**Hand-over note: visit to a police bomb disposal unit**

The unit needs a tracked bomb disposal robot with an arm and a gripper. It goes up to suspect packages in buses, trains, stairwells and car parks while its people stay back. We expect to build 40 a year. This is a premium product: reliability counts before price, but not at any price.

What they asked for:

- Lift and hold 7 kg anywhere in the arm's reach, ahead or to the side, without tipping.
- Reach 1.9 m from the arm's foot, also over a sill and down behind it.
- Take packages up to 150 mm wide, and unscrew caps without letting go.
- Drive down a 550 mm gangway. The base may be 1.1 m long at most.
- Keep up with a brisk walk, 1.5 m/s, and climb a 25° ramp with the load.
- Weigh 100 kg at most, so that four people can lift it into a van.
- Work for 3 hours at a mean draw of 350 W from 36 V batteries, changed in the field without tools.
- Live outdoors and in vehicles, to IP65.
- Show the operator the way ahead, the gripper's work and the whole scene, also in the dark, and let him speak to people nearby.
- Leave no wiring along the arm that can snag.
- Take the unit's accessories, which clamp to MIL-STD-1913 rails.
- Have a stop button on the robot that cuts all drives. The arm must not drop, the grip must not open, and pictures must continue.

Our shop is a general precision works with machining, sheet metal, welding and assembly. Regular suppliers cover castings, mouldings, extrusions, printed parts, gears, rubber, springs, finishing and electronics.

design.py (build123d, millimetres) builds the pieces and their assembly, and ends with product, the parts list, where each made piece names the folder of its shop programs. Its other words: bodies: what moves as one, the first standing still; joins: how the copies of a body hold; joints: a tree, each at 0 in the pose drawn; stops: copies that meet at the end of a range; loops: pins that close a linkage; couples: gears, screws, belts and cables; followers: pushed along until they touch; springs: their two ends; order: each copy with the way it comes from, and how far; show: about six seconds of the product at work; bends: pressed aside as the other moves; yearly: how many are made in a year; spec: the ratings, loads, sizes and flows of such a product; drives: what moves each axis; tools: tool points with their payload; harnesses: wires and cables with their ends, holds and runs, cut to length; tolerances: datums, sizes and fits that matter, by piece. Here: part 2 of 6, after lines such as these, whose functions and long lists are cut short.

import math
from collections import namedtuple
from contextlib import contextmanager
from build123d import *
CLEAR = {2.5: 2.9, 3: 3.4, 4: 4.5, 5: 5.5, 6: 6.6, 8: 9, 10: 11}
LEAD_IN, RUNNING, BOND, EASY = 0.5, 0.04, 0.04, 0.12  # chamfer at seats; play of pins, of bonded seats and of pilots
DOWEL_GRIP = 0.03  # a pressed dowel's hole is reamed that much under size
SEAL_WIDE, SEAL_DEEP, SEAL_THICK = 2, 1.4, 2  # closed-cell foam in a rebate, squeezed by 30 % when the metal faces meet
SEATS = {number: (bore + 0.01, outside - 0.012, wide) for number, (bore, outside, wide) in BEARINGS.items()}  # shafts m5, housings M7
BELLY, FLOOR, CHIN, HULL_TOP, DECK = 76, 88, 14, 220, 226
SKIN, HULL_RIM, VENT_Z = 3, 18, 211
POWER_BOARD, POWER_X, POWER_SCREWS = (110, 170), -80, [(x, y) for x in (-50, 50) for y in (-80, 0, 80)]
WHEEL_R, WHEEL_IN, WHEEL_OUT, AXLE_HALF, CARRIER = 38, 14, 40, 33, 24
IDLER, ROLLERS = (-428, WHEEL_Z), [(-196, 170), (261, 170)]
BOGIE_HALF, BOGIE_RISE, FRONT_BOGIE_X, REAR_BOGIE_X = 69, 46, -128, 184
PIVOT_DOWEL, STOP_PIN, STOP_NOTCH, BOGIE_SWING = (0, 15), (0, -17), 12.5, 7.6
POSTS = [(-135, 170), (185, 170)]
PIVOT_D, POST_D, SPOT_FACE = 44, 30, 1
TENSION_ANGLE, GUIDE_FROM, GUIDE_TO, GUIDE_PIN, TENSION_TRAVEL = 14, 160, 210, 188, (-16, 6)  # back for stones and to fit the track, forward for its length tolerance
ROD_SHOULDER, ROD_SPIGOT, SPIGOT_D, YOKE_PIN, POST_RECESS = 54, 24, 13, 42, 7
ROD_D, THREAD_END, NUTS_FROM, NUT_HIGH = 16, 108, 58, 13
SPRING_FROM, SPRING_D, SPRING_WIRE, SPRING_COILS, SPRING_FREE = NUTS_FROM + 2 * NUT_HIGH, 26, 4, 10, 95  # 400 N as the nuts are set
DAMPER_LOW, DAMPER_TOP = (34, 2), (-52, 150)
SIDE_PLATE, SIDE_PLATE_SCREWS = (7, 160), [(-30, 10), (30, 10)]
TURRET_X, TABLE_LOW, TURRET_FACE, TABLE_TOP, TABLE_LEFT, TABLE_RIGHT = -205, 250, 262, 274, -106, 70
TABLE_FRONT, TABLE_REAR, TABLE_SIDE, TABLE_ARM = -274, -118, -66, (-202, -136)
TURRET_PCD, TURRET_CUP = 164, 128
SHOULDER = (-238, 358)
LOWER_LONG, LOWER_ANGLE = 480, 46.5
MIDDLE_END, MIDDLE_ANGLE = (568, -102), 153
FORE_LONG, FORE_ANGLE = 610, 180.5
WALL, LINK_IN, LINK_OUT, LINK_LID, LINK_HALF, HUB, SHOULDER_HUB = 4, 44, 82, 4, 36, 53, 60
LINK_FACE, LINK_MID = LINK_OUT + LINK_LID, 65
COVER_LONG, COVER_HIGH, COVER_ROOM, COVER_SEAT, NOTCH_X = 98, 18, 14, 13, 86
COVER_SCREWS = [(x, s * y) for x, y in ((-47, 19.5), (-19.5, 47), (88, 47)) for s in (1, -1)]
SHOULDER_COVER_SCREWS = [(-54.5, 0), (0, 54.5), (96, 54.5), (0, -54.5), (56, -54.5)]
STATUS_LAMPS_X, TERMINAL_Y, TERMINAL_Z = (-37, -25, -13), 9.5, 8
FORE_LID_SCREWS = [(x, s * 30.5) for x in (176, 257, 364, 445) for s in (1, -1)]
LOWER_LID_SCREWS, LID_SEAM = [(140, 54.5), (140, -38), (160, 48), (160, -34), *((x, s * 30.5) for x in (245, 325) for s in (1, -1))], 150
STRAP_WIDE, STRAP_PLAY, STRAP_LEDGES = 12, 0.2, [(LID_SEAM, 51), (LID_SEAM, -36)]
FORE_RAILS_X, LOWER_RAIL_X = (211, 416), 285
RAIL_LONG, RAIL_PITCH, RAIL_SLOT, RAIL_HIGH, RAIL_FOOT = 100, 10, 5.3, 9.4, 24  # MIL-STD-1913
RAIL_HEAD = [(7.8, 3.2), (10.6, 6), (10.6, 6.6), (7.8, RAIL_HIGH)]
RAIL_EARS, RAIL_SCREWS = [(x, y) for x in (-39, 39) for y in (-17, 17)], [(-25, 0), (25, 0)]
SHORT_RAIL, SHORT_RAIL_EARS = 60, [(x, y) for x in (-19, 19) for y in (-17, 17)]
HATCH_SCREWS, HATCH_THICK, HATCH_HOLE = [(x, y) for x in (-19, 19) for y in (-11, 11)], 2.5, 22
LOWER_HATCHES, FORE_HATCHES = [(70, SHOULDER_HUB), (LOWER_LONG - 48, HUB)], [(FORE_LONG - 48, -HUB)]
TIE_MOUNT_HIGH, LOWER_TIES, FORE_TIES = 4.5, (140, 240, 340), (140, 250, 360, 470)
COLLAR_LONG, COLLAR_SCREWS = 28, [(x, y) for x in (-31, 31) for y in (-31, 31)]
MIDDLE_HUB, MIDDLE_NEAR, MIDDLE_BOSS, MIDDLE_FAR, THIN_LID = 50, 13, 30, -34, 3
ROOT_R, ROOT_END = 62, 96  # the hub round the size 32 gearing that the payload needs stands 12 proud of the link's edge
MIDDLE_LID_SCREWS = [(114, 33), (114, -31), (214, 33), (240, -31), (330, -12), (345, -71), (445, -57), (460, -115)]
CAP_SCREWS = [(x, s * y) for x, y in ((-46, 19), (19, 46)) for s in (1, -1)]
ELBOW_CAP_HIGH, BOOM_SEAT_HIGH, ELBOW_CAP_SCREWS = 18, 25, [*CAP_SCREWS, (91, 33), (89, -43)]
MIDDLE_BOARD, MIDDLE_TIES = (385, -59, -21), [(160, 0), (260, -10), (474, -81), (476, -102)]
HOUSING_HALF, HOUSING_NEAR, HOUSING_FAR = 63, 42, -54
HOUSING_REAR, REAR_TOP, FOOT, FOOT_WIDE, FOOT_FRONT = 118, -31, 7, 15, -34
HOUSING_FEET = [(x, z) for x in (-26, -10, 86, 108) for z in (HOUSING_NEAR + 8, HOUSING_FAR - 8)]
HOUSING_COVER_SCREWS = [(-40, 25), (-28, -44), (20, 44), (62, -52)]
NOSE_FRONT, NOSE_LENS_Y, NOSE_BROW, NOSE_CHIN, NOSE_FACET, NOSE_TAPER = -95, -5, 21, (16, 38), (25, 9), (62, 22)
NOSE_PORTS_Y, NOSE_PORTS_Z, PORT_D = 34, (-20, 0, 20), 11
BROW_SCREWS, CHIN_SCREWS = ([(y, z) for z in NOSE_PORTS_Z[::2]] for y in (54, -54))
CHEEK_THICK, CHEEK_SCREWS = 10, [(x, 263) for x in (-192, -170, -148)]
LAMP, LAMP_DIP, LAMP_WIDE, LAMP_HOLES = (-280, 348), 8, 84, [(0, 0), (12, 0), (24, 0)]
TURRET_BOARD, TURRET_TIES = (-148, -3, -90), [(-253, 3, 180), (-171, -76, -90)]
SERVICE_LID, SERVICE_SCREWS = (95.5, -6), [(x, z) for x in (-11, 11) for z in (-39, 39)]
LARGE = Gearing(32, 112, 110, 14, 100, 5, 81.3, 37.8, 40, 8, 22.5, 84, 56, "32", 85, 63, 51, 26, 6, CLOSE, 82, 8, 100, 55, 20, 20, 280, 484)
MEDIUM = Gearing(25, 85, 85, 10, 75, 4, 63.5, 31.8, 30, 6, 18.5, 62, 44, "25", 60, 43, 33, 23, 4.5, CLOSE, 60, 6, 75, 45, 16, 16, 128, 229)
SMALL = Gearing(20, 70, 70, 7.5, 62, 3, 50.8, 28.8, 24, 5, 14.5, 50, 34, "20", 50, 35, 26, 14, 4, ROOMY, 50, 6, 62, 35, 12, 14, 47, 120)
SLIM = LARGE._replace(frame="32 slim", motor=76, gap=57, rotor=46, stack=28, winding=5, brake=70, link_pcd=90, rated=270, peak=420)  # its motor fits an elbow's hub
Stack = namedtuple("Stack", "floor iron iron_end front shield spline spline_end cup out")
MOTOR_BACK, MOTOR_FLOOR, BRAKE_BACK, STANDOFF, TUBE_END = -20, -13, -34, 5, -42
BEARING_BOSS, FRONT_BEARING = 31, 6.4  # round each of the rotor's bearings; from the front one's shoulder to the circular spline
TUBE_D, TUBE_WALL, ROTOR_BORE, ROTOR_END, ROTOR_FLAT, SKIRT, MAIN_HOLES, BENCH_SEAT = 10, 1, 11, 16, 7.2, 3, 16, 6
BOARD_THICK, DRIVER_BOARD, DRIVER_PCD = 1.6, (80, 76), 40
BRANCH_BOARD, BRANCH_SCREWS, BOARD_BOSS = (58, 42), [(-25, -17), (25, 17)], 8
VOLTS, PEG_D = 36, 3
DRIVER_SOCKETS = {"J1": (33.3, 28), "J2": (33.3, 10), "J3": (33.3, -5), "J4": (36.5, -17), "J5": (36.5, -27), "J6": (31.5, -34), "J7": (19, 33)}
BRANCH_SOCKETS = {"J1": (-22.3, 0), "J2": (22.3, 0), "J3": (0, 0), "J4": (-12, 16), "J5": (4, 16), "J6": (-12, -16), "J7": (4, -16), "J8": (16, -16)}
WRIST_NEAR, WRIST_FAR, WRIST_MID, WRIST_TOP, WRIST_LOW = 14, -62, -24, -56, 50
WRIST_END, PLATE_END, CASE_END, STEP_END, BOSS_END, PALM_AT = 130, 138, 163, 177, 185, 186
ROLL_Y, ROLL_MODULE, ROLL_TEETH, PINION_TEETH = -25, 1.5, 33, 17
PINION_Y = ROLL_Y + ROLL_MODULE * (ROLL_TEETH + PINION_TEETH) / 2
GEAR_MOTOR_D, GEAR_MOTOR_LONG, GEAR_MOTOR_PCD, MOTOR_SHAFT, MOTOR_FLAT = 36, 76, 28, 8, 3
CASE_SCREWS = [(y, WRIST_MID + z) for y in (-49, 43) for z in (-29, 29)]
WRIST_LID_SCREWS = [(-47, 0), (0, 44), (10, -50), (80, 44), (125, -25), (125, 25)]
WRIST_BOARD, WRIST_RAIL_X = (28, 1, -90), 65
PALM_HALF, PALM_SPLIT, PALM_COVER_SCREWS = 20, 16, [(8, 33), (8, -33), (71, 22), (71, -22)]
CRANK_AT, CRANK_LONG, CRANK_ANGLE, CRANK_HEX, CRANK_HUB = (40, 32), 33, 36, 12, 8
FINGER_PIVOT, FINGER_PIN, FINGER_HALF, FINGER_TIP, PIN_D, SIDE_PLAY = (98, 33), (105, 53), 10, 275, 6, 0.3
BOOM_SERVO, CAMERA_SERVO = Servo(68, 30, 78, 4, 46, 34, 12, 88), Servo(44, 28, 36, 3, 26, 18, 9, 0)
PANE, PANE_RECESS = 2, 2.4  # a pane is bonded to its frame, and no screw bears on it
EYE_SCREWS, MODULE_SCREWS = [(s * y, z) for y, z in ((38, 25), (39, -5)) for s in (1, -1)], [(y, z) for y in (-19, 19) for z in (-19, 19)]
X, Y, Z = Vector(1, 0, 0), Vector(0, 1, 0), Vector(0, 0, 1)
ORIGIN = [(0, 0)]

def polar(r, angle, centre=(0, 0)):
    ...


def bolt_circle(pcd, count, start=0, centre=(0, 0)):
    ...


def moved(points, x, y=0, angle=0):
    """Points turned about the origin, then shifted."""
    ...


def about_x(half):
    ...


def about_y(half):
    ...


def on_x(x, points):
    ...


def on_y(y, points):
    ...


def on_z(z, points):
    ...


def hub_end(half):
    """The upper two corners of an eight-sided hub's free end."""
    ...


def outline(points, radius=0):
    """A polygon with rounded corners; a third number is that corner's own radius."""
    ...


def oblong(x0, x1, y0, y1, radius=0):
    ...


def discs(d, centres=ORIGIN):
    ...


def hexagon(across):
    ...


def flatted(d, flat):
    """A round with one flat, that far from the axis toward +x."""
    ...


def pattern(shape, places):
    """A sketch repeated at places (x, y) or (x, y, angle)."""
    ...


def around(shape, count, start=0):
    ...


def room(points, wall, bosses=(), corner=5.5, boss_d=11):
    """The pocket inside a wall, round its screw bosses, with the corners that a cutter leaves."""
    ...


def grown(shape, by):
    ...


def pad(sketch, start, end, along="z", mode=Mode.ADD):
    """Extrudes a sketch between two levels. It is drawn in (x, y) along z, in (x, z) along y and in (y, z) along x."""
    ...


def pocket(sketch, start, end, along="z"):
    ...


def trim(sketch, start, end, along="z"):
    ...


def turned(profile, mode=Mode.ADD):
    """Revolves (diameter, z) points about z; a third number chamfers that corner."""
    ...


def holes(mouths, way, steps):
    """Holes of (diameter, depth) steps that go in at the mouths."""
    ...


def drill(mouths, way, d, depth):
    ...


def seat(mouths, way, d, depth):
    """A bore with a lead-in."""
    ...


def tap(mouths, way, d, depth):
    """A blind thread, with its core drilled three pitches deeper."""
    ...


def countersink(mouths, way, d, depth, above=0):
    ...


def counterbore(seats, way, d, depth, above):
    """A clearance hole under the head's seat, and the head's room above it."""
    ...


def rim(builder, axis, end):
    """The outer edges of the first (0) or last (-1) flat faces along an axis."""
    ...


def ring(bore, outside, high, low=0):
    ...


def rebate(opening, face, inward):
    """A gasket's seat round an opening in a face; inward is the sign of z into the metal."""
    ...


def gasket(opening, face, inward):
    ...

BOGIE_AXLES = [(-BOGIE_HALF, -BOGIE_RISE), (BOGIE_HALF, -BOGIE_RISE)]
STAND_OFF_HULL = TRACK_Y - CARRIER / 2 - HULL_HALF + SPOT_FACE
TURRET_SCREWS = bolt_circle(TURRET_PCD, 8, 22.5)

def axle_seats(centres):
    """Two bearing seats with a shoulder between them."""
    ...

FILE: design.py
def rocker(outside):
    """A bogie with its raised lug toward the stern; outside is the sign of z on its outer face."""
    low, end, half = -BOGIE_RISE - 20, BOGIE_HALF + 20, CARRIER / 2
    arch = about_y([(end, low + 28, 19), (end, low, 19), (BOGIE_HALF - 10, low, 19), (22, -28, 12)])
    with BuildPart() as bogie:
        pad(outline([*arch, (-30, 18, 3), (8, 18, 4.5), (20, 30, 2), (36, 30, 2), (66, -2, 3)]), -half, half)
        chamfer(rim(bogie, Axis.Z, 0) + rim(bogie, Axis.Z, -1), 1)
        pocket(outline([(12, 12, 4.5), (42, 12), (76, -22, 4.5), (100, 40), (12, 40)]), outside * (half - 4), outside * half)
        for s in (1, -1):
            pocket(outline([(s * x, y) for x, y in ((16, 6), (16, -20), (25, -24), (47, -46), (62, -20), (42, -8), (27, -5), (24, 6))], 3.2), -outside * half, outside * (half - SKIN))
        axle_seats(BOGIE_AXLES)
        seat([(0, 0, half)], -Z, 18, CARRIER)
        drill(on_z(half, [STOP_PIN]), -Z, 8 - DOWEL_GRIP, CARRIER)
        drill(on_z(half, [DAMPER_LOW]), -Z, 5, CARRIER)
    return bogie.part


def make_left_bogie():
    return rocker(1)


def make_right_bogie():
    return rocker(-1)


def make_bogie_pivot():
    shoulder, end = STAND_OFF_HULL - 1.1, STAND_OFF_HULL + CARRIER + 1.1
    with BuildPart() as pivot:
        turned([(0, 0), (PIVOT_D - EASY, 0, LEAD_IN), (PIVOT_D - EASY, shoulder, LEAD_IN), (16 - RUNNING, shoulder), (16 - RUNNING, end, LEAD_IN), (0, end)])
        tap([(0, 0, 0)], Z, 10, 17)
        tap([(0, 0, end)], -Z, 5, 11)
        drill(on_z(0, [PIVOT_DOWEL]), Z, 8, shoulder)
        pocket(oblong(-STOP_NOTCH / 2, STOP_NOTCH / 2, -PIVOT_D, STOP_PIN[1] + 4.6, 3.2), shoulder - 8, shoulder)
    return pivot.part


def make_pivot_cap():
    with BuildPart() as cap:
        turned([(CLEAR[5], 0), (26, 0), (26, 3.5, LEAD_IN), (CLEAR[5], 3.5)])
        countersink([(0, 0, 3.5)], -Z, 5, 3.5)
    return cap.part


def make_beam_post():
    end = STAND_OFF_HULL + POST_RECESS - 1
    with BuildPart() as post:
        turned([(CLEAR[10], 0), (POST_D - EASY, 0, LEAD_IN), (POST_D - EASY, STAND_OFF_HULL, LEAD_IN), (16.5, STAND_OFF_HULL), (16.5, end, LEAD_IN), (CLEAR[10], end)])
    return post.part


def make_roller_beam():
    (front, z), (rear, _) = ROLLERS
    guide = moved([(GUIDE_FROM, 17, 3), (GUIDE_FROM, -16, 3), (GUIDE_TO, -16, 3), (GUIDE_TO, 22, 12)], *IDLER, TENSION_ANGLE)
    lug = DAMPER_TOP[0]
    with BuildPart() as beam:
        pad(outline([(rear + 20, z + 20, 19), (front - 10, z + 20, 19), *guide, (front + 18, z - 17, 20), (lug - 22, z - 17, 9), (lug, z - 34, 9), (lug + 22, z - 17, 9), (rear - 40, z - 17, 20), (rear - 20, z - 20, 20), (rear + 20, z - 20, 19)]), -CARRIER / 2, CARRIER / 2)
        axle_seats(ROLLERS)
        for start, end in ((-174, -150), (-120, -32), (-14, 28), (46, 170), (200, 239)):  # an I-section between the bosses
            for s in (1, -1):
                pocket(oblong(start, end, z - 13, z + 16, 6.5), s * 2, s * CARRIER / 2)
        for s in (1, -1):  # either face may lie outward
            counterbore(on_z(s * (CARRIER / 2 - POST_RECESS), POSTS), Z * -s, 10, CARRIER / 2, POST_RECESS)
        drill(on_z(CARRIER / 2, [DAMPER_TOP]), -Z, 5, CARRIER)
        drill(on_z(CARRIER / 2, moved(SIDE_PLATE_SCREWS, *SIDE_PLATE)), -Z, CLEAR[5], CARRIER)
        drill(on_z(0, [polar(GUIDE_FROM, TENSION_ANGLE, IDLER)]), Vector(polar(1, TENSION_ANGLE)), ROD_D, GUIDE_TO - GUIDE_FROM)
        drill(on_z(CARRIER / 2, [polar(GUIDE_PIN, TENSION_ANGLE, IDLER)]), -Z, 6 - DOWEL_GRIP, CARRIER)
    return beam.part


def make_idler_yoke():
    with BuildPart() as yoke:
        pad(outline(about_x([(-20, 20, 19.5), (14, 20, 20), (30, 13, 10), (ROD_SHOULDER, 13, 2)])), -CARRIER / 2, CARRIER / 2)
        axle_seats(ORIGIN)
        drill([(ROD_SHOULDER, 0, 0)], -X, SPIGOT_D, ROD_SHOULDER)
        drill([(YOKE_PIN, 0, CARRIER / 2)], -Z, 6 - DOWEL_GRIP, CARRIER)
    return yoke.part


def rod_blank():
    d, spigot, start, end = ROD_D - RUNNING, SPIGOT_D - RUNNING, ROD_SHOULDER - ROD_SPIGOT, GUIDE_TO - 3
    with BuildPart() as rod:
        turned([(0, start), (spigot, start, 1), (spigot, ROD_SHOULDER), (d, ROD_SHOULDER, 1), (d, end, 1), (0, end)])
    return rod.part


def make_tension_rod():
    with BuildPart() as rod:
        add(rod_blank())
        pocket(oblong(-3.05, 3.05, GUIDE_PIN + TENSION_TRAVEL[0] - 3, GUIDE_PIN + TENSION_TRAVEL[1] + 3, 3), -9, 9, "y")  # the guide pin's slot
        drill([(0, 9, YOKE_PIN)], -Y, 6.1, 18)
    return rod.part


def make_adjusting_nut():
    with BuildPart() as nut:
        turned([(ROD_D, 0), (24, 0), (28, 1.2), (28, NUT_HIGH - 1.2), (24, NUT_HIGH), (ROD_D, NUT_HIGH)])
        trim(hexagon(24), 0, NUT_HIGH)
    return nut.part


def make_tension_spring():  # the coil's envelope
    return ring(SPRING_D - 2 * SPRING_WIRE, SPRING_D, GUIDE_FROM - SPRING_FROM)


def make_side_plate():
    with BuildPart() as plate:
        pad(outline([(-66, 36), (-66, -37), (8, -37, 6), (20, -43), (32, -37, 6), (66, -37), (66, 36)], 4), 16, 24)
        pocket(oblong(-62, 62, -33, 32, 6.5), 16, 19)
        pad(discs(18, SIDE_PLATE_SCREWS), 0, 19)
        for x in range(-54, 55, 9):  # flutes that stop short of an oval field
            oval = 23 * math.sqrt(max(0, 1 - (x / 51) ** 2))
            for low, high in ((oval, 31), (-31, -oval)) if oval else ((-31, 31),):
                pocket(oblong(x - 2.1, x + 2.1, low, high, 2), 21, 24)
        tap(on_z(0, SIDE_PLATE_SCREWS), Z, 5, 9)
    return plate.part


# ---------------------------------------------------------------- joint cartridges


def stack(g):
    """Where the motor's floor, its iron, its front bearing, the end shield, the circular spline, the cup's end and the output face lie."""
    floor = MOTOR_BACK + g.bay.floor
    iron = floor + g.bay.air + g.bay.splices + g.winding
    shield = iron + g.stack + g.winding + g.bay.air
    spline = shield + g.bay.shield
    return Stack(floor, iron, iron + g.stack, spline - FRONT_BEARING, shield, spline, spline + g.ring, spline + g.cup, spline + g.cup + g.bearing)


def link_screws(g):
    """Twelve screws hold a cartridge to its link: through to the gear housing, or, where the link is too narrow, in the motor housing."""
    if g.link_pcd < g.pcd:
        return [p for k, p in enumerate(bolt_circle(g.link_pcd, MAIN_HOLES, 180 / MAIN_HOLES)) if 0 < k % 8 < 7]
    return [p for k, p in enumerate(bolt_circle(g.pcd, MAIN_HOLES)) if k % 4]


def bench_screws(g):
    """The circular spline's other holes take the screws that close the cartridge on the bench."""
    return [p for p in bolt_circle(g.pcd, MAIN_HOLES) if p not in link_screws(g)]


def ring_screws(g):
    return bolt_circle(g.pcd, 8, 180 / MAIN_HOLES)


def brake_screws(g):
    return bolt_circle(g.brake - 8, 3, 60)


def cartridge_mount(g, centre, face, way):
    """The pilot and the screw holes in the floor that a cartridge stands on."""
    seat(on_z(face, [centre]), way, g.motor + 5, WALL)
    drill(on_z(face, moved(link_screws(g), *centre)), way, CLEAR[g.screw], WALL)


def cartridge_socket(g, centre, mouth, face):
    """The bore that a cartridge's nose turns in, and the web that its output is screwed to."""
    way, deep = Z if face > mouth else -Z, abs(face - mouth)
    bore = g.od + 2 * SKIRT + 0.5
    holes(on_z(mouth, [centre]), way, [(bore + 2, 0), (bore, 1), (bore, deep - 1), (g.flange, deep - 1), (g.flange, deep), (18, deep), (18, deep + g.web)])
    drill(on_z(face, bolt_circle(g.out_pcd, 8, 22.5, centre)), way, CLEAR[g.hub_screw], g.web)


def motor_housing_blank(g):
    z, cup, bore = stack(g), g.motor + 5 - EASY, SEATS["6803"][1]
    with BuildPart() as blank:
        turned([(23, MOTOR_BACK), (cup, MOTOR_BACK, 1), (cup, 0), (g.od - RUNNING, 0, LEAD_IN), (g.od - RUNNING, z.shield, LEAD_IN), (g.motor, z.shield, LEAD_IN), (g.motor, z.iron), (g.motor - 2, z.iron), (g.motor - 2, MOTOR_FLOOR), (bore, MOTOR_FLOOR, LEAD_IN), (bore, MOTOR_FLOOR - 5), (23, MOTOR_FLOOR - 5)])
    return blank.part


def motor_housing(g):
    z = stack(g)
    with BuildPart() as housing:
        add(motor_housing_blank(g))
        if z.floor < MOTOR_FLOOR:  # the windings' trough
            turned([(BEARING_BOSS, z.floor), (g.motor - 2, z.floor), (g.motor - 2, MOTOR_FLOOR), (BEARING_BOSS, MOTOR_FLOOR)], Mode.SUBTRACT)
        if g.link_pcd < g.pcd:
            tap(on_z(0, link_screws(g)), Z, g.screw, 10)
        else:
            drill(on_z(0, link_screws(g)), Z, CLEAR[g.screw], z.shield)
        counterbore(on_z(BENCH_SEAT, bench_screws(g)), Z, g.screw, z.shield, BENCH_SEAT)
        drill(on_z(MOTOR_BACK, brake_screws(g)), Z, 3, g.bay.floor)
        pocket(oblong(-11, 11, z.floor + 0.5, z.floor + 7, 3), 20, g.od / 2, "x")  # the leads' way out
    return housing.part


def gear_housing(g):
    z, outside, bore = stack(g), g.od + 2 * SKIRT, g.pcd - 2 * g.screw - 1
    pilot = [(g.spline, z.spline_end), *([(g.spline, z.spline + 0.5, LEAD_IN), (g.od, z.spline + 0.5)] if g.spline < g.od else [])]
    with BuildPart() as housing:
        turned([(g.od, 0.5, LEAD_IN), (outside - 2, 0.5, LEAD_IN), (outside - 2, z.cup - 3), (outside, z.cup - 2), (outside, z.out - 8), (outside - 2, z.out - 8), (outside - 2, z.out - 6), (outside, z.out - 6),
                (outside, z.out - 2, LEAD_IN), (g.od, z.out - 2, LEAD_IN), (g.od, z.cup + 1), (bore, z.cup + 1), (bore, z.spline_end), *pilot])
        tap(on_z(z.spline_end, bolt_circle(g.pcd, MAIN_HOLES)), Z, g.screw, g.main_screw - WALL - z.spline_end + 1.5)
        tap(on_z(z.cup + 1, ring_screws(g)), -Z, g.screw, g.screw + 3)
    return housing.part


def end_shield(g):
    z, (_, bore, wide) = stack(g), SEATS["6803"]
    mouth = z.front + 0.2  # the bearing has that much room to float
    with BuildPart() as shield:
        turned([(bore, mouth, LEAD_IN), (BEARING_BOSS, mouth), (BEARING_BOSS, z.shield), (g.od - RUNNING, z.shield, LEAD_IN), (g.od - RUNNING, z.spline, LEAD_IN), (23, z.spline), (23, mouth + wide), (bore, mouth + wide)])
        drill(on_z(z.spline, bolt_circle(g.pcd, MAIN_HOLES)), -Z, CLEAR[g.screw], 5)
    return shield.part


def rotor_shaft(g):
    z, end, back, journal = stack(g), ROTOR_END - BOND, MOTOR_BACK - 7, SEATS["6803"][0]
    with BuildPart() as shaft:
        turned([(ROTOR_BORE, back), (end, back, LEAD_IN), (end, MOTOR_BACK - 2), (journal, MOTOR_BACK - 2, 0.3), (journal, MOTOR_FLOOR), (19.5, MOTOR_FLOOR), (19.5, z.iron - 2), (g.rotor + 3, z.iron - 2), (g.rotor + 3, z.iron), (g.rotor - BOND, z.iron), (g.rotor - BOND, z.iron_end, LEAD_IN),
                (19.5, z.iron_end), (19.5, z.front), (journal, z.front), (journal, z.spline + 1, 0.3), (end, z.spline + 1), (end, z.spline_end, LEAD_IN), (ROTOR_BORE, z.spline_end)])
        for low, high in ((back, MOTOR_BACK - 2), (z.spline + 1, z.spline_end)):  # flats for the brake disc and the wave generator
            pocket(oblong(ROTOR_FLAT, 10, -8, 8), low, high)
    return shaft.part


def cable_tube(g):
    return ring(TUBE_D - 2 * TUBE_WALL, TUBE_D, stack(g).out, TUBE_END)


def stator_slots(g):
    return around(outline(about_x([(g.gap / 2 + 1.5, g.gap / 16), (g.motor / 2 - 3, g.motor / 14)])), 12)


def motor_stator(g):
    z = stack(g)
    with BuildPart() as iron:
        add(ring(g.gap, g.motor - BOND, z.iron_end, z.iron))
        pocket(stator_slots(g), z.iron, z.iron_end)
    return iron.part


def motor_windings(g):
    z = stack(g)
    with BuildPart() as copper:
        pad(stator_slots(g), z.iron, z.iron_end)
        add(ring(g.gap + 2, g.motor - 4, z.iron, z.floor + g.bay.air))
        add(ring(g.gap + 2, g.motor - 4, z.iron_end + g.winding, z.iron_end))
    return copper.part


def motor_rotor(g):
    return ring(g.rotor, g.gap - 1.2, stack(g).iron_end, stack(g).iron)


def circular_spline(g):
    z = stack(g)
    with BuildPart() as spline:
        add(ring(g.teeth + 0.2, g.spline - RUNNING / 2, z.spline_end, z.spline))
        drill(on_z(z.spline, bolt_circle(g.pcd, MAIN_HOLES)), Z, CLEAR[g.screw], g.ring)
    return spline.part


def flexspline(g):
    z, boss, thick = stack(g), g.hub_pcd + g.hub_screw + 4, g.hub_screw - 1
    with BuildPart() as cup:
        turned([(boss / 2, z.cup), (boss, z.cup), (boss, z.cup - 1), (g.teeth - 0.4, z.cup - 1, 1.5), (g.teeth - 0.4, z.spline + 1), (g.teeth - 2, z.spline + 1), (g.teeth - 2, z.cup - 1.8, 1.2), (boss, z.cup - 1.8), (boss, z.cup - thick), (boss / 2, z.cup - thick)])
        drill(on_z(z.cup, bolt_circle(g.hub_pcd, 8)), -Z, CLEAR[g.hub_screw], thick)
    return cup.part


def wave_generator(g):
    z = stack(g)
    with BuildPart() as plug:
        pad(discs(g.teeth - 2.4), z.spline + 1, z.spline_end)
        pocket(flatted(ROTOR_END, ROTOR_FLAT + BOND / 2), z.spline, z.spline_end)
    return plug.part


def output_bearing_outer(g):
    z = stack(g)
    with BuildPart() as outer:
        add(ring(g.flange + 0.1, g.od - RUNNING / 2, z.out - 2, z.cup + 1))
        counterbore(on_z(z.out - 2.5 - g.screw, ring_screws(g)), -Z, g.screw, g.bearing, g.screw + 1)
    return outer.part


def output_bearing_inner(g):
    z = stack(g)
    with BuildPart() as inner:
        add(ring(TUBE_D + BOND, g.flange - RUNNING / 2, z.out, z.cup))
        threaded(output_threads(g))
    return inner.part


def output_threads(g):
    z = stack(g)
    return [(on_z(z.cup, bolt_circle(g.hub_pcd, 8)), Z, g.hub_screw, g.hub_screw + 3), (on_z(z.out, bolt_circle(g.out_pcd, 8, 22.5)), -Z, g.hub_screw, g.out_screw - g.web + 2)]


def threaded(threads):
    """The tapped holes of a bought unit."""
    for mouths, way, d, depth in threads:
        drill(mouths, way, d, depth)


BRAKE_THREADS = [(on_z(BRAKE_BACK, bolt_circle(DRIVER_PCD, 3)), Z, 3, 6)]


def brake_body(g):
    with BuildPart() as body:
        turned([(19, BRAKE_BACK), (g.brake, BRAKE_BACK, LEAD_IN), (g.brake, MOTOR_BACK), (19, MOTOR_BACK), (19, MOTOR_BACK - 1.8), (g.brake - 15, MOTOR_BACK - 1.8), (g.brake - 15, MOTOR_BACK - 6.2), (19, MOTOR_BACK - 6.2)])
        counterbore(on_z(BRAKE_BACK + g.bay.brake_seat, brake_screws(g)), Z, 3, MOTOR_BACK - BRAKE_BACK - g.bay.brake_seat, g.bay.brake_seat)
        threaded(BRAKE_THREADS)
    return body.part


def brake_disc(g):
    with BuildPart() as disc:
        pad(discs(g.brake - 17), MOTOR_BACK - 6, MOTOR_BACK - 2)
        pocket(flatted(ROTOR_END, ROTOR_FLAT + BOND / 2), BRAKE_BACK, MOTOR_BACK)
    return disc.part


def make_motor_housing_32():
    return motor_housing(LARGE)


def make_motor_housing_25():
    return motor_housing(MEDIUM)


def make_motor_housing_20():
    return motor_housing(SMALL)


def make_motor_housing_32_slim():
    return motor_housing(SLIM)


def make_gear_housing_32():
    return gear_housing(LARGE)


def make_gear_housing_25():
    return gear_housing(MEDIUM)


def make_gear_housing_20():
    return gear_housing(SMALL)


def make_end_shield_32():
    return end_shield(LARGE)


def make_end_shield_25():
    return end_shield(MEDIUM)


def make_end_shield_20():
    return end_shield(SMALL)


def make_rotor_shaft_32():
    return rotor_shaft(LARGE)


def make_rotor_shaft_25():
    return rotor_shaft(MEDIUM)


def make_rotor_shaft_20():
    return rotor_shaft(SMALL)


def make_rotor_shaft_32_slim():
    return rotor_shaft(SLIM)


def make_cable_tube_32():
    return cable_tube(LARGE)


def make_cable_tube_25():
    return cable_tube(MEDIUM)


def make_cable_tube_20():
    return cable_tube(SMALL)


def pegs(socket, spread=2.35):
    """The holes for the pegs of a Micro-Fit header that lies at a board's edge."""
    x, y = socket
    return sorted({(x + math.copysign(1.75, x), y + s * spread) for s in (1, -1)})


def make_driver_board():
    x, y = DRIVER_BOARD[0] / 2, DRIVER_BOARD[1] / 2
    with BuildPart() as board:
        pad(outline(about_x([(-x, y - 20), (-x + 20, y), (x, y)])), 0, BOARD_THICK)
        pocket(discs(17), 0, BOARD_THICK)
        pocket(discs(3.2, bolt_circle(DRIVER_PCD, 3)), 0, BOARD_THICK)
        pocket(discs(PEG_D, pegs(DRIVER_SOCKETS["J1"]) + pegs(DRIVER_SOCKETS["J2"]) + pegs(DRIVER_SOCKETS["J3"], 0)), 0, BOARD_THICK)
    return board.part


def plain_board(size, screws):
    with BuildPart() as board:
        pad(oblong(-size[0] / 2, size[0] / 2, -size[1] / 2, size[1] / 2), 0, BOARD_THICK)
        pocket(discs(3.2, screws), 0, BOARD_THICK)
    return board.part


def make_branch_board():
    with BuildPart() as board:
        add(plain_board(BRANCH_BOARD, BRANCH_SCREWS))
        pocket(discs(PEG_D, pegs(BRANCH_SOCKETS["J1"]) + pegs(BRANCH_SOCKETS["J2"])), 0, BOARD_THICK)
    return board.part


def make_power_board():
    return plain_board(POWER_BOARD, POWER_SCREWS)


def board_room(points, wall, bosses, corner, mouth, floor, place):
    """A room that opens toward -z, with two tapped bosses on its floor for a branch board."""
    feet = moved([(x, -y) for x, y in BRANCH_SCREWS], *place)
    pocket(room(points, wall, bosses, corner, 9), mouth, floor - BOARD_BOSS)
    pocket(room(points, wall, bosses + feet, corner, 9), floor - BOARD_BOSS, floor)
    tap(on_z(floor - BOARD_BOSS, feet), Z, 3, 7.5)


# ---------------------------------------------------------------- turret

TURRET_MOUNT = TURRET_FACE - stack(LARGE).out
HOUSING_LOW = TABLE_TOP - SHOULDER[1]
LAMP_SCREWS, LAMP_LEADS = moved(LAMP_HOLES[::2], *LAMP, LAMP_DIP), moved(LAMP_HOLES[1:2], *LAMP, LAMP_DIP)
COVER_OUTLINE, HOUSING_COVER_HIGH = [(-56, -68), (HOUSING_REAR, -68), (HOUSING_REAR, REAR_TOP), (HOUSING_HALF, REAR_TOP, 7), (HOUSING_HALF, 8), (21, 50), (-21, 50), (-56, 18)], 20

def make_turret_base():
    with BuildPart() as base:
        pad(outline(bolt_circle(186, 8, 22.5), 8), DECK, DECK + 8)
        chamfer(rim(base, Axis.Z, -1), 1.5)
        turned([(0, TURRET_MOUNT - WALL), (TURRET_CUP, TURRET_MOUNT - WALL, 1), (TURRET_CUP, DECK), (134, DECK), (134, TABLE_LOW - 2, 2), (0, TABLE_LOW - 2)])
        seat([(0, 0, TABLE_LOW - 2)], -Z, LARGE.od + 2 * SKIRT + 1, TABLE_LOW - 2 - TURRET_MOUNT)
        cartridge_mount(LARGE, (0, 0), TURRET_MOUNT, -Z)
        drill(on_z(DECK + 8, TURRET_SCREWS), -Z, CLEAR[6], 8)
    return base.part


def make_turret_table():
    """A little wider than the shoulder housing's feet, with an arm under the shoulder for the lamp cheek."""
    front, rear = TABLE_ARM
    arm = [(front, TABLE_SIDE, 8.5), (front, TABLE_LEFT, 2), (rear, TABLE_LEFT, 2), (rear, TABLE_SIDE - 10, 8.5)]
    with BuildPart() as table:
        pad(outline([(TABLE_FRONT, TABLE_SIDE), *arm, (TABLE_REAR, TABLE_SIDE + 8), (TABLE_REAR, TABLE_RIGHT, 3), (TABLE_FRONT, TABLE_RIGHT, 3)], 6), TABLE_LOW, TABLE_TOP)
        cartridge_socket(LARGE, (TURRET_X, 0), TABLE_LOW, TURRET_FACE)
        pocket(discs(72, [(TURRET_X, 0)]), TURRET_FACE + LARGE.web, TABLE_TOP)
        pocket(oblong(front + 5, rear - 5, -89, -63, 8.5), TABLE_LOW, TABLE_TOP - SKIN)
        pocket(oblong(-141, TABLE_REAR - WALL, -42, 54, 8.5), TABLE_LOW, TABLE_TOP - 10)
        tap([(SHOULDER[0] + x, -z, TABLE_TOP) for x, z in HOUSING_FEET], -Z, 6, 15)
        tap(on_z(TABLE_TOP, moved(BRANCH_SCREWS, *TURRET_BOARD)), -Z, 3, 7)
        tap(on_y(TABLE_LEFT, CHEEK_SCREWS), Y, 5, 12)
    return table.part


def service_opening():
    return oblong(-15.5, 15.5, -32, 32, 8.5)


def make_service_lid():
    with BuildPart() as lid:
        pad(oblong(-20.5, 20.5, -44, 44, 4), 0, WALL)
        rebate(service_opening(), 0, 1)
        drill(on_z(0, SERVICE_SCREWS), Z, CLEAR[3], WALL)
    return lid.part


def make_service_gasket():
    return gasket(service_opening(), 0, 1)


def make_shoulder_housing():
    half, corner = HOUSING_HALF, hub_end(HOUSING_HALF)[0][1]
    with BuildPart() as housing:
        pad(outline([(-half, HOUSING_LOW), (HOUSING_REAR, HOUSING_LOW), (HOUSING_REAR, REAR_TOP, 3), (half, REAR_TOP, 10.5), (half, corner, 3), (corner, half, 3), (-half, half)]), HOUSING_FAR, HOUSING_NEAR)
        pad(oblong(FOOT_FRONT, HOUSING_REAR, HOUSING_LOW, HOUSING_LOW + FOOT), HOUSING_FAR - FOOT_WIDE, HOUSING_NEAR + FOOT_WIDE)
        pocket(outline([(-half - 1, corner - 1), (-corner + 1, half + 1), (-half - 1, half + 1)]), HOUSING_FAR, -HOUSING_NEAR)
        cartridge_socket(LARGE, (0, 0), HOUSING_NEAR, LINK_IN - stack(LARGE).out)
        # The output screws' recess, the cables' tunnel, the branch board's room and its two windows
        pocket(discs(84), HOUSING_FAR, LINK_IN - stack(LARGE).out - LARGE.web)
        pocket(oblong(FOOT_FRONT + 2, HOUSING_REAR - WALL, HOUSING_FAR + WALL, HOUSING_NEAR - WALL, 8.5), HOUSING_LOW, -half, "y")
        pocket(oblong(54, HOUSING_REAR - WALL, HOUSING_FAR + WALL, HOUSING_NEAR - WALL, 8.5), HOUSING_LOW, REAR_TOP - WALL, "y")
        for sides in ((HOUSING_FAR + WALL, -9), (9, HOUSING_NEAR - WALL)):
            pocket(oblong(-half + WALL, FOOT_FRONT - 3, *sides, 8.5), HOUSING_LOW, -59, "y")
        pocket(pattern(service_opening(), [SERVICE_LID]), REAR_TOP - WALL, REAR_TOP, "y")
        drill(on_y(REAR_TOP, moved(SERVICE_SCREWS, *SERVICE_LID)), -Y, 3, WALL)
        pocket(oblong(70, 105, -64, -40, 10.5), HOUSING_FAR, HOUSING_FAR + WALL)
        drill(on_y(HOUSING_LOW, HOUSING_FEET), Y, CLEAR[6], FOOT)
        drill(on_z(HOUSING_FAR, HOUSING_COVER_SCREWS[3:]), Z, 4, WALL + 1)
        tap(on_z(HOUSING_FAR, HOUSING_COVER_SCREWS[:3]), Z, 4, 7)
        tap(on_x(-half, BROW_SCREWS + CHIN_SCREWS), X, 4, 9)
        drill([(-half, -74, 0)], X, 11, half + FOOT_FRONT + 2)
        drill([(70, -70.5, HOUSING_NEAR)], -Z, 9, WALL)
    return housing.part


def housing_cover_room():
    return room(COVER_OUTLINE, 3.5, HOUSING_COVER_SCREWS)


def housing_cover_opening():
    """Two of the screws stand on islands, inside the gasket."""
    return room(COVER_OUTLINE, 3.5, HOUSING_COVER_SCREWS[::2])


def make_housing_gasket():
    return gasket(housing_cover_opening(), HOUSING_FAR, -1)


def make_housing_cover():
    back = HOUSING_FAR - HOUSING_COVER_HIGH
    with BuildPart() as cover:
        pad(outline(COVER_OUTLINE, 3), back, HOUSING_FAR)
        chamfer(rim(cover, Axis.Z, 0), 1.5)
        pocket(housing_cover_room(), back + SKIN, HOUSING_FAR)
        rebate(housing_cover_opening(), HOUSING_FAR, -1)
        counterbore(on_z(HOUSING_FAR - 15, HOUSING_COVER_SCREWS), Z, 4, 15, 5)
        for points, d in ((LAMP_SCREWS, CLEAR[6]), (LAMP_LEADS, 9)):
            drill(on_z(back, moved(points, -SHOULDER[0], -SHOULDER[1])), Z, d, SKIN)
    return cover.part


def make_lamp_spacer():
    long = CHEEK_THICK - TABLE_LEFT + HOUSING_FAR - HOUSING_COVER_HIGH
    with BuildPart() as spacer:
        pad(oblong(-10, 34, -10, 10, 9.9), 0, long)
        drill(on_z(long, LAMP_HOLES[::2]), -Z, CLEAR[6], long)
        drill(on_z(long, LAMP_HOLES[1:2]), -Z, 9, long)
    return spacer.part


def make_turret_nose():
    back, low, top, half = -HOUSING_HALF, HOUSING_LOW, HOUSING_HALF, HOUSING_NEAR
    with BuildPart() as nose:
        pad(outline([(back, low), (back, top), (NOSE_FRONT + NOSE_BROW, top), (NOSE_FRONT, top - NOSE_BROW), (NOSE_FRONT, low + NOSE_CHIN[1]), (NOSE_FRONT + NOSE_CHIN[0], low)]), -half, half)
        trim(outline(about_x([(NOSE_FRONT, half - NOSE_FACET[1]), (NOSE_FRONT + NOSE_FACET[0], half), (back, half)])), low, top, "y")
        trim(outline(about_x([(low, half - NOSE_TAPER[1]), (low + NOSE_TAPER[0], half), (top, half)])), NOSE_FRONT, back, "x")
        pocket(pattern(oblong(NOSE_FRONT - 9, back - 7, -4.2, 4.2, 4.1), [(0, z) for z in NOSE_PORTS_Z]), top - 14, top, "y")  # three flutes on the brow
        pocket(oblong(-33, 43, -31, 31, 6.5), NOSE_FRONT + 5, back, "x")
        pocket(oblong(low + 3, -20, -10, 10, 6.5), back - 13, back, "x")
        drill([(NOSE_FRONT, NOSE_LENS_Y, 0)], X, 30.5, 5)
        drill([(NOSE_FRONT, NOSE_PORTS_Y, z) for z in NOSE_PORTS_Z], X, PORT_D, 5)
        drill(on_x(NOSE_FRONT, moved(MODULE_SCREWS, NOSE_LENS_Y)), X, CLEAR[3], 5)
        counterbore(on_x(back - 5, BROW_SCREWS), X, 4, 5, 9)
        counterbore(on_x(back - 23, CHIN_SCREWS), X, 4, 23, 9)
    return nose.part


def make_lens_bezel():
    with BuildPart() as bezel:
        turned([(40, 0), (63, 0), (63, 5, 1), (38, 5), (34, 3.4), (34, PANE_RECESS), (40, PANE_RECESS)])
        countersink(on_z(5, MODULE_SCREWS), -Z, 3, 5)
    return bezel.part


def make_lamp_cheek():
    front, rear = TABLE_ARM
    shape = [(front, TABLE_LOW + 2), (rear, TABLE_LOW + 2), (rear, 288, 9), (-118, 328), (-202, 418), (-260, 418), (-294, 384), (-294, 330)]
    with BuildPart() as cheek:
        pad(outline(shape, 5), 0, CHEEK_THICK)
        chamfer(rim(cheek, Axis.Z, -1), 4)
        pocket(room([(-228, TABLE_TOP), (rear, TABLE_TOP), *shape[2:]], 7, LAMP_SCREWS, 6.5, 26), 0, CHEEK_THICK - SKIN)
        pocket(pattern(oblong(-4, 4, -26, 4, 3.99), [(*LAMP_LEADS[0], LAMP_DIP)]), 0, CHEEK_THICK - SKIN)  # the lamp's leads
        drill(on_z(0, LAMP_LEADS), Z, 7.5, CHEEK_THICK)
        drill(on_z(0, CHEEK_SCREWS), Z, CLEAR[5], CHEEK_THICK)
        countersink(on_z(0, LAMP_SCREWS), Z, 6, CHEEK_THICK)
    return cheek.part


# ---------------------------------------------------------------- links


def far_end(points, length):
    return [(length - p[0], *p[1:]) for p in points]


ELBOW_HALF = [*hub_end(HUB), (COVER_LONG, HUB), (COVER_LONG + HUB - LINK_HALF, LINK_HALF, 9)]
FORE_OUTLINE = about_x([*ELBOW_HALF, *far_end(ELBOW_HALF, FORE_LONG)[::-1]])
LOWER_OUTLINE = [*hub_end(SHOULDER_HUB), (142, SHOULDER_HUB), (215, LINK_HALF, 20), *about_x(far_end(ELBOW_HALF, LOWER_LONG)[::-1]), (180, -LINK_HALF, 20), (60, -SHOULDER_HUB), *about_x(hub_end(SHOULDER_HUB))[2:]]
SideLink = namedtuple("SideLink", "outline length gears cover_screws lid_screws hatches rails ledges")
LOWER = SideLink(LOWER_OUTLINE, LOWER_LONG, (LARGE, SLIM), SHOULDER_COVER_SCREWS + far_end(COVER_SCREWS, LOWER_LONG), LOWER_LID_SCREWS, LOWER_HATCHES, [LOWER_RAIL_X], STRAP_LEDGES)
FORE = SideLink(FORE_OUTLINE, FORE_LONG, (MEDIUM, SMALL), COVER_SCREWS + far_end(COVER_SCREWS, FORE_LONG), FORE_LID_SCREWS, FORE_HATCHES, FORE_RAILS_X, [])
STRAP_TOP = LINK_OUT - SEAL_DEEP
STRAP_LOW = STRAP_TOP - LINK_LID
LOWER_SOCKET = ((*polar(HUB, 45, (LOWER_LONG, 0)), LINK_MID + 3), Vector(polar(1, 45)))
FORE_SOCKETS = [((45, -HUB, LINK_MID + 3), -Y), ((*polar(HUB, 45, (FORE_LONG, 0)), LINK_MID + 3), Vector(polar(1, 45)))]


def link_room(link, ledges=()):
    return room(link.outline, WALL, [*link.cover_screws, *link.lid_screws, *ledges])


def along_seam():
    return oblong(LID_SEAM - STRAP_WIDE / 2, LID_SEAM + STRAP_WIDE / 2, -2 * HUB, 2 * HUB)


def make_seam_strap():
    """Lies on two ledges between the screw bosses at the lids' seam, and presses the gasket's web against both lids."""
    with BuildPart() as strap:
        pad(grown(link_room(LOWER), -STRAP_PLAY), STRAP_LOW, STRAP_TOP)
        trim(along_seam(), STRAP_LOW, STRAP_TOP)
    return strap.part


def make_lower_link_gasket():
    with BuildPart() as foam:
        pad(link_room(LOWER), STRAP_TOP, STRAP_TOP + SEAL_THICK)
        trim(along_seam(), STRAP_TOP, STRAP_TOP + SEAL_THICK)  # the web under the lids' seam
        add(gasket(link_room(LOWER), LINK_OUT, -1))
    return foam.part


def make_forearm_gasket():
    return gasket(link_room(FORE), LINK_OUT, -1)


def side_link(link):
    """A milled channel with a cartridge's motor standing in each end."""
    with BuildPart() as channel:
        pad(outline(link.outline, 3), LINK_IN, LINK_OUT)
        chamfer(rim(channel, Axis.Z, 0), 1.5)
        pocket(link_room(link), STRAP_LOW, LINK_OUT)
        pocket(link_room(link, link.ledges), LINK_IN + WALL, STRAP_LOW)
        rebate(link_room(link), LINK_OUT, -1)
        for g, x in zip(link.gears, (0, link.length)):
            cartridge_mount(g, (x, 0), LINK_IN, Z)
        tap(on_z(LINK_OUT, link.cover_screws + link.lid_screws), -Z, 4, 10)
        for x, y in link.hatches:
            inward = -math.copysign(1, y)
            drill([(x, y, LINK_MID)], Y * inward, HATCH_HOLE, WALL + 1)  # reaches the plugs
            drill(on_y(y, moved(HATCH_SCREWS, x, LINK_MID)), Y * inward, 3, WALL + 1)
    return channel.part


def make_lower_link():
    with BuildPart() as link:
        add(side_link(LOWER))
        drill([LOWER_SOCKET[0]], -LOWER_SOCKET[1], 12, WALL + 2)
    return link.part


def make_forearm():
    with BuildPart() as link:
        add(side_link(FORE))
        for mouth, out in FORE_SOCKETS:
            drill([mouth], -out, 12, WALL + 2)
        for start, end in zip(FORE_TIES, FORE_TIES[1:]):
            pocket(oblong(start + 13, end - 13, -22, 22, 8.5), LINK_IN + 2.5, LINK_IN + WALL)
        drill(on_z(LINK_IN, moved(COLLAR_SCREWS, FORE_LONG)), Z, CLEAR[3], WALL)
        drill(on_y(LINK_HALF, [p for x in FORE_RAILS_X for p in moved(RAIL_SCREWS, x, LINK_MID)]), -Y, 4, 3 * WALL)
    return link.part


def side_lid(link, openings, start, end):
    with BuildPart() as lid:
        pad(outline(link.outline, 3), LINK_OUT, LINK_FACE)
        trim(oblong(start, end, -2 * HUB, 2 * HUB), LINK_OUT, LINK_FACE)
        pocket(openings, LINK_OUT, LINK_FACE)
        pocket(discs(CLEAR[4], link.cover_screws), LINK_OUT, LINK_FACE)
        countersink(on_z(LINK_FACE, link.lid_screws), -Z, 4, LINK_LID)
        drill(on_z(LINK_FACE, [p for x in link.rails for p in moved(RAIL_EARS, x)]), -Z, 4, LINK_LID)
    return lid.part


SHOULDER_COVER = [*hub_end(SHOULDER_HUB), (104, SHOULDER_HUB), (114, 22), (78, 0, 9), (78, -44), (60, -SHOULDER_HUB), *about_x(hub_end(SHOULDER_HUB))[2:]]


def cover_room():
    return room(about_x([*hub_end(HUB), (NOTCH_X + 4, HUB)]), 8, COVER_SCREWS, 4.5)


def shoulder_cover_room():
    return room(SHOULDER_COVER, 7, SHOULDER_COVER_SCREWS, 4.5)


def make_shoulder_lid():
    return side_lid(LOWER, shoulder_cover_room(), -2 * HUB, LID_SEAM - 0.25)


def make_lower_link_lid():
    return side_lid(LOWER, pattern(cover_room(), [(LOWER_LONG, 0, 180)]), LID_SEAM + 0.25, LOWER_LONG + 2 * HUB)


def make_forearm_lid():
    return side_lid(FORE, pattern(cover_room(), [(0, 0, 0), (FORE_LONG, 0, 180)]), -2 * HUB, FORE_LONG + 2 * HUB)


def make_cover_gasket():
    return gasket(cover_room(), 0, 1)


def make_shoulder_gasket():
    return gasket(shoulder_cover_room(), 0, 1)


def make_plain_joint_cover():
    with BuildPart() as cover:
        pad(outline(about_x([*hub_end(HUB), (COVER_LONG - 4, HUB), (COVER_LONG, HUB - 9)])), 0, COVER_HIGH)
        chamfer(rim(cover, Axis.Z, -1), 7)
        pocket(oblong(NOTCH_X, COVER_LONG + 10, -18, 18, 3.5), 0, COVER_HIGH)
        for s in (1, -1):  # two flutes that fan out toward the hub's corners
            pocket(outline([(x, s * y) for x, y in ((NOTCH_X + 6, 5), (-HUB - 4, 5), (-HUB - 4, 11), (-27, 11), (-48, 32), (-37, 43), (-11, 17), (NOTCH_X + 6, 17))], 1), COVER_HIGH - 2, COVER_HIGH)
        pocket(cover_room(), 0, COVER_ROOM)
        rebate(cover_room(), 0, 1)
        counterbore(on_z(COVER_SEAT, COVER_SCREWS), -Z, 4, COVER_SEAT, 5)
    return cover.part


def make_joint_cover():
    with BuildPart() as cover:
        add(make_plain_joint_cover())
        drill([(x, 0, COVER_HIGH) for x in STATUS_LAMPS_X], -Z, 5.1, 4)
        drill([(NOTCH_X, s * TERMINAL_Y, TERMINAL_Z) for s in (1, -1)], -X, 6, 4)
    return cover.part


def make_shoulder_cover():
    with BuildPart() as cover:
        pad(outline(SHOULDER_COVER), 0, COVER_HIGH)
        chamfer(rim(cover, Axis.Z, -1), 7)
        pocket(shoulder_cover_room(), 0, COVER_ROOM)
        rebate(shoulder_cover_room(), 0, 1)
        counterbore(on_z(COVER_SEAT - 5, SHOULDER_COVER_SCREWS), -Z, 4, COVER_SEAT, 10)
    return cover.part


def make_hatch():
    with BuildPart() as hatch:
        pad(oblong(-24, 24, -16, 16, 4), 0, HATCH_THICK)
        pad(oblong(-19.5, 19.5, -14.5, 14.5, 14.4), HATCH_THICK, HATCH_THICK + 1.5)
        rebate(discs(HATCH_HOLE), 0, 1)
        drill(on_z(0, HATCH_SCREWS), Z, CLEAR[3], HATCH_THICK)
    return hatch.part


def make_hatch_gasket():
    return gasket(discs(HATCH_HOLE), 0, 1)


def rail_section(foot):
    return about_y([(foot, 0), *([(foot, 2.8), (RAIL_HEAD[0][0], 2.8)] if foot > RAIL_HEAD[0][0] else []), *RAIL_HEAD])


def rail_bar(foot, long=RAIL_LONG):
    slots = long // RAIL_PITCH // 2
    pad(outline(rail_section(foot)), -long / 2, long / 2, "x")
    pocket(pattern(oblong(-RAIL_SLOT / 2, RAIL_SLOT / 2, -12, 12), [(RAIL_PITCH * k, 0) for k in range(1 - slots, slots)]), RAIL_HIGH - 3, RAIL_HIGH)


def eared_rail(long, waist):
    rail_bar(RAIL_FOOT, long)
    trim(outline(about_x(about_y(moved([(0, 13, 0), (-7, 23, 4), (-15, 23, 4), (-24, waist, 4)], long / 2)))), 0, RAIL_HIGH)


def make_side_rail():
    with BuildPart() as rail:
        eared_rail(RAIL_LONG, 11.5)
        drill(on_z(2.8, RAIL_EARS), -Z, CLEAR[4], 2.8)
    return rail.part


def make_short_rail():
    with BuildPart() as rail:
        eared_rail(SHORT_RAIL, 15)
        countersink(on_z(2.8, SHORT_RAIL_EARS), -Z, 4, 2.8)
    return rail.part


def make_plain_rail():
    with BuildPart() as rail:
        rail_bar(RAIL_HEAD[0][0])
        counterbore(on_z(4, RAIL_SCREWS), -Z, 4, 4, 6)
    return rail.part


def make_wrist_collar():
    with BuildPart() as collar:
        pad(outline(about_x([*hub_end(HUB), (60, HUB), (78, HUB - 18)]), 3), 0, COLLAR_LONG)
        chamfer(rim(collar, Axis.Z, -1), 1.5)
        pocket(room(about_x([*hub_end(HUB), (60, HUB), (78, HUB - 18)]), 3, [*COLLAR_SCREWS, *((x, y * 1.35) for x, y in COLLAR_SCREWS if x > 0)], 4.5, 9), 0, COLLAR_LONG - 3)
        drill([(0, 0, COLLAR_LONG)], -Z, SMALL.od + 2 * SKIRT + 0.5, COLLAR_LONG)
        tap(on_z(0, COLLAR_SCREWS), Z, 3, 8)
    return collar.part


MIDDLE_ROOT = [(84, 38, 9), (84, MIDDLE_HUB, 2), (38, MIDDLE_HUB, 10.5), (26, ROOT_R), *about_x(hub_end(ROOT_R)[::-1]), (26, -ROOT_R), (38, -MIDDLE_HUB, 10.5), (90, -MIDDLE_HUB)]
MIDDLE_BACK, MIDDLE_FRONT = [(104, -36, 9), (240, -36, 12), (490, -132, 9), (510, -152)], [(447, -52, 12), (216, 38, 12)]
MIDDLE_OUTLINE = [*MIDDLE_ROOT, *MIDDLE_BACK, *moved(about_x(hub_end(MIDDLE_HUB)[::-1]), *MIDDLE_END, 180), *MIDDLE_FRONT]
MIDDLE_ROOM = ([(ROOT_END + 2, -36), *MIDDLE_BACK[1:], (520, -152), (520, -52), *MIDDLE_FRONT, (ROOT_END + 2, 38)], SKIN, MIDDLE_LID_SCREWS, 6.5)
ROOT_FAR = LINK_IN - stack(SLIM).out - SLIM.web
ROOT_FRONT = [(ROOT_END, 38), (ROOT_END, -43), (89, -MIDDLE_HUB)]
ELBOW_CAP = [*about_x(hub_end(MIDDLE_HUB)[::-1])[::-1], (24, MIDDLE_HUB), (42, 38), *ROOT_FRONT]
BOOM_SEAT = about_x([*hub_end(MIDDLE_HUB), (24, MIDDLE_HUB), (52, 26), (88, 24)])


def cap_room(shape, screws):
    return room(shape, 8, screws, 6.5, 12)


def boom_seat_room():
    return pattern(cap_room(BOOM_SEAT, CAP_SCREWS), [(*MIDDLE_END, 180)])


def middle_opening():
    with BuildSketch(mode=Mode.PRIVATE) as opening:
        add(room(*MIDDLE_ROOM, 9))
        add(boom_seat_room())
    return opening.sketch


def make_middle_link():
    step = MIDDLE_BOSS - MIDDLE_NEAR
    with BuildPart() as link:
        pad(outline(MIDDLE_OUTLINE, 3), ROOT_FAR, MIDDLE_BOSS)
        pocket(outline([(108, MIDDLE_BOSS), (108 + step, MIDDLE_NEAR), (650, MIDDLE_NEAR), (650, MIDDLE_BOSS)]), -160, 60, "y")
        # The lid's face, the rooms, and the cables' way from the lower elbow's cap
        pocket(oblong(ROOT_END, 650, -160, 60), ROOT_FAR, MIDDLE_FAR)
        board_room(*MIDDLE_ROOM, MIDDLE_FAR, MIDDLE_NEAR - SKIN, MIDDLE_BOARD)
        rebate(middle_opening(), MIDDLE_FAR, 1)
        pad(discs(58, [MIDDLE_END]), MIDDLE_FAR, MIDDLE_FAR + SEAL_DEEP)
        pocket(room([(36, -MIDDLE_HUB), (54, -16), (54, 16), (42, 38), *ROOT_FRONT], 8, ELBOW_CAP_SCREWS, 8.5, 12), ROOT_FAR, MIDDLE_BOSS - SKIN)
        drill([(ROOT_END + 10, 0, -21)], Vector(-1, 0, math.tan(math.radians(20))).normalized(), 16, 24)
        cartridge_socket(SLIM, (0, 0), MIDDLE_BOSS, LINK_IN - stack(SLIM).out)
        cartridge_socket(MEDIUM, MIDDLE_END, MIDDLE_NEAR, LINK_IN - stack(MEDIUM).out)
        tap(on_z(MIDDLE_FAR, MIDDLE_LID_SCREWS + moved(CAP_SCREWS, *MIDDLE_END, 180)) + on_z(ROOT_FAR, ELBOW_CAP_SCREWS), Z, 3, 6.5)
    return link.part


def make_middle_link_gasket():
    return gasket(middle_opening(), MIDDLE_FAR, 1)


def make_middle_link_lid():
    back = MIDDLE_FAR - THIN_LID
    with BuildPart() as lid:
        pad(outline(MIDDLE_OUTLINE, 3), back, MIDDLE_FAR)
        trim(oblong(ROOT_END + 0.5, 650, -160, 60), back, MIDDLE_FAR)
        pocket(boom_seat_room(), back, MIDDLE_FAR)
        pocket(discs(CLEAR[3], moved(CAP_SCREWS, *MIDDLE_END, 180)), back, MIDDLE_FAR)
        countersink(on_z(back, MIDDLE_LID_SCREWS), Z, 3, THIN_LID)
    return lid.part


def elbow_cap(shape, screws, high, top):
    with BuildPart() as cap:
        pad(outline(shape, 3), -3, 0)
        pad(room(shape, 5, screws, 4, 7), -high, -3)
        chamfer(rim(cap, Axis.Z, 0), 1.5)
        pocket(cap_room(shape, screws), top - high, 0)
        rebate(cap_room(shape, screws), 0, -1)
        drill(on_z(0, screws), -Z, CLEAR[3], 3)
    return cap.part


def make_elbow_cap():
    return elbow_cap(ELBOW_CAP, ELBOW_CAP_SCREWS, ELBOW_CAP_HIGH, 2.5)


def make_elbow_cap_gasket():
    return gasket(cap_room(ELBOW_CAP, ELBOW_CAP_SCREWS), 0, -1)


def make_boom_seat_gasket():
    return gasket(cap_room(BOOM_SEAT, CAP_SCREWS), 0, -1)


def servo_seat(servo, face, way, thick, centre=(0, 0), on=on_z):
    """The holes of a wall that is screwed to an actuator's output: countersunk at face."""
    drill(on(face, [centre]), way, servo.bore, thick)
    countersink(on(face, bolt_circle(servo.out_pcd, 4, 45, centre)), way, servo.screw, thick)


def servo_wall(face, way, centre=(0, 0), on=on_z):
    """The holes of a wall that a camera actuator stands behind: countersunk at face."""
    drill(on(face, [centre]), way, CAMERA_SERVO.out + 1, WALL)
    countersink(on(face, bolt_circle(CAMERA_SERVO.pcd, 4, 45, centre)), way, CAMERA_SERVO.screw, WALL)


def make_boom_seat():
    with BuildPart() as cap:
        add(elbow_cap(BOOM_SEAT, CAP_SCREWS, BOOM_SEAT_HIGH, WALL))
        servo_seat(BOOM_SERVO, WALL - BOOM_SEAT_HIGH, -Z, WALL)
    return cap.part


# ---------------------------------------------------------------- wrist and gripper

WRIST_OUTLINE = [(-HUB, -22), (-19, WRIST_TOP), (WRIST_END, WRIST_TOP, 0), (WRIST_END, WRIST_LOW, 0), (-25, WRIST_LOW), (-HUB, 22)]
WRIST_WEB, WRIST_RIM = LINK_IN - stack(SMALL).out - SMALL.web, WRIST_FAR + THIN_LID
WRIST_FRONT = [(WRIST_END - 6, WRIST_TOP), (WRIST_END - 6, WRIST_LOW)]
WRIST_ROOM = ([*WRIST_OUTLINE[:2], *WRIST_FRONT, *WRIST_OUTLINE[4:]], WALL, WRIST_LID_SCREWS[:4], 6.5)
WRIST_SOCKETS, WRIST_SOCKET_WAY = [(-36, -39, -33)], Vector(polar(1, 225))
WRIST_MOTORS = [(ROLL_Y, WRIST_MID), (PINION_Y, WRIST_MID)]
CRANK_PIN = polar(CRANK_LONG, CRANK_ANGLE, CRANK_AT)
FINGER_LINK_LONG = math.dist(CRANK_PIN, FINGER_PIN)
CRANK_FACE = PALM_HALF + SIDE_PLAY
PALM_OUTLINE = about_x([(0, 38, 2), (26, 57, 6), (48, 57, 10), (58, 50, 10), (65, 37, 10), (68, 30, 4), (84, 30, 6), (92, 41, 5), (107, 41, 8), (107, 17, 4), (120, 9, 4)])


def make_wrist_gasket():
    return gasket(room(*WRIST_ROOM, 9), WRIST_RIM, 1)


def make_wrist_housing():
    with BuildPart() as housing:
        pad(outline(WRIST_OUTLINE, 4), WRIST_RIM, WRIST_NEAR)
        chamfer([e for e in rim(housing, Axis.Z, -1) if e.center().X < WRIST_END - 1], 2)
        cartridge_socket(SMALL, (0, 0), WRIST_NEAR, LINK_IN - stack(SMALL).out)
        # Rooms for the branch board and the two gear motors
        board_room(*WRIST_ROOM, WRIST_RIM, WRIST_WEB, WRIST_BOARD)
        rebate(room(*WRIST_ROOM, 9), WRIST_RIM, 1)
        for hollow in (room([(47, WRIST_TOP), *WRIST_FRONT, (47, WRIST_LOW)], WALL, WRIST_LID_SCREWS[3:4], 8.5, 9), discs(21, [(37, -41)]), discs(15, [(35, 38)])):
            pocket(hollow, WRIST_WEB, WRIST_NEAR - WALL)
        pocket(oblong(ROLL_Y - 19, PINION_Y + 19, WRIST_MID - 19, WRIST_MID + 19, 18.9), WRIST_END - 11, WRIST_END, "x")
        tap(on_z(WRIST_RIM, WRIST_LID_SCREWS), Z, 3, 7)
        tap(on_x(WRIST_END, CASE_SCREWS), -X, 3, 7)
        drill(WRIST_SOCKETS, -WRIST_SOCKET_WAY, 12, WALL)
        drill(on_y(WRIST_TOP, moved(RAIL_SCREWS, WRIST_RAIL_X, WRIST_MID - 4)), Y, 4, WALL)
    return housing.part


def make_wrist_lid():
    with BuildPart() as lid:
        pad(outline(WRIST_OUTLINE, 4), WRIST_FAR, WRIST_RIM)
        countersink(on_z(WRIST_FAR, WRIST_LID_SCREWS), Z, 3, THIN_LID)
    return lid.part


def wrist_section():
    return oblong(WRIST_TOP, WRIST_LOW, WRIST_FAR, WRIST_NEAR, 3)


def make_motor_plate():
    with BuildPart() as plate:
        pad(wrist_section(), WRIST_END, PLATE_END, "x")
        seat(on_x(WRIST_END, WRIST_MOTORS), X, 19, PLATE_END - WRIST_END)
        countersink(on_x(PLATE_END, [p for centre in WRIST_MOTORS for p in bolt_circle(GEAR_MOTOR_PCD, 4, 45, centre)]), -X, 3, PLATE_END - WRIST_END)
        drill(on_x(PLATE_END, CASE_SCREWS), -X, CLEAR[3], PLATE_END - WRIST_END)
    return plate.part
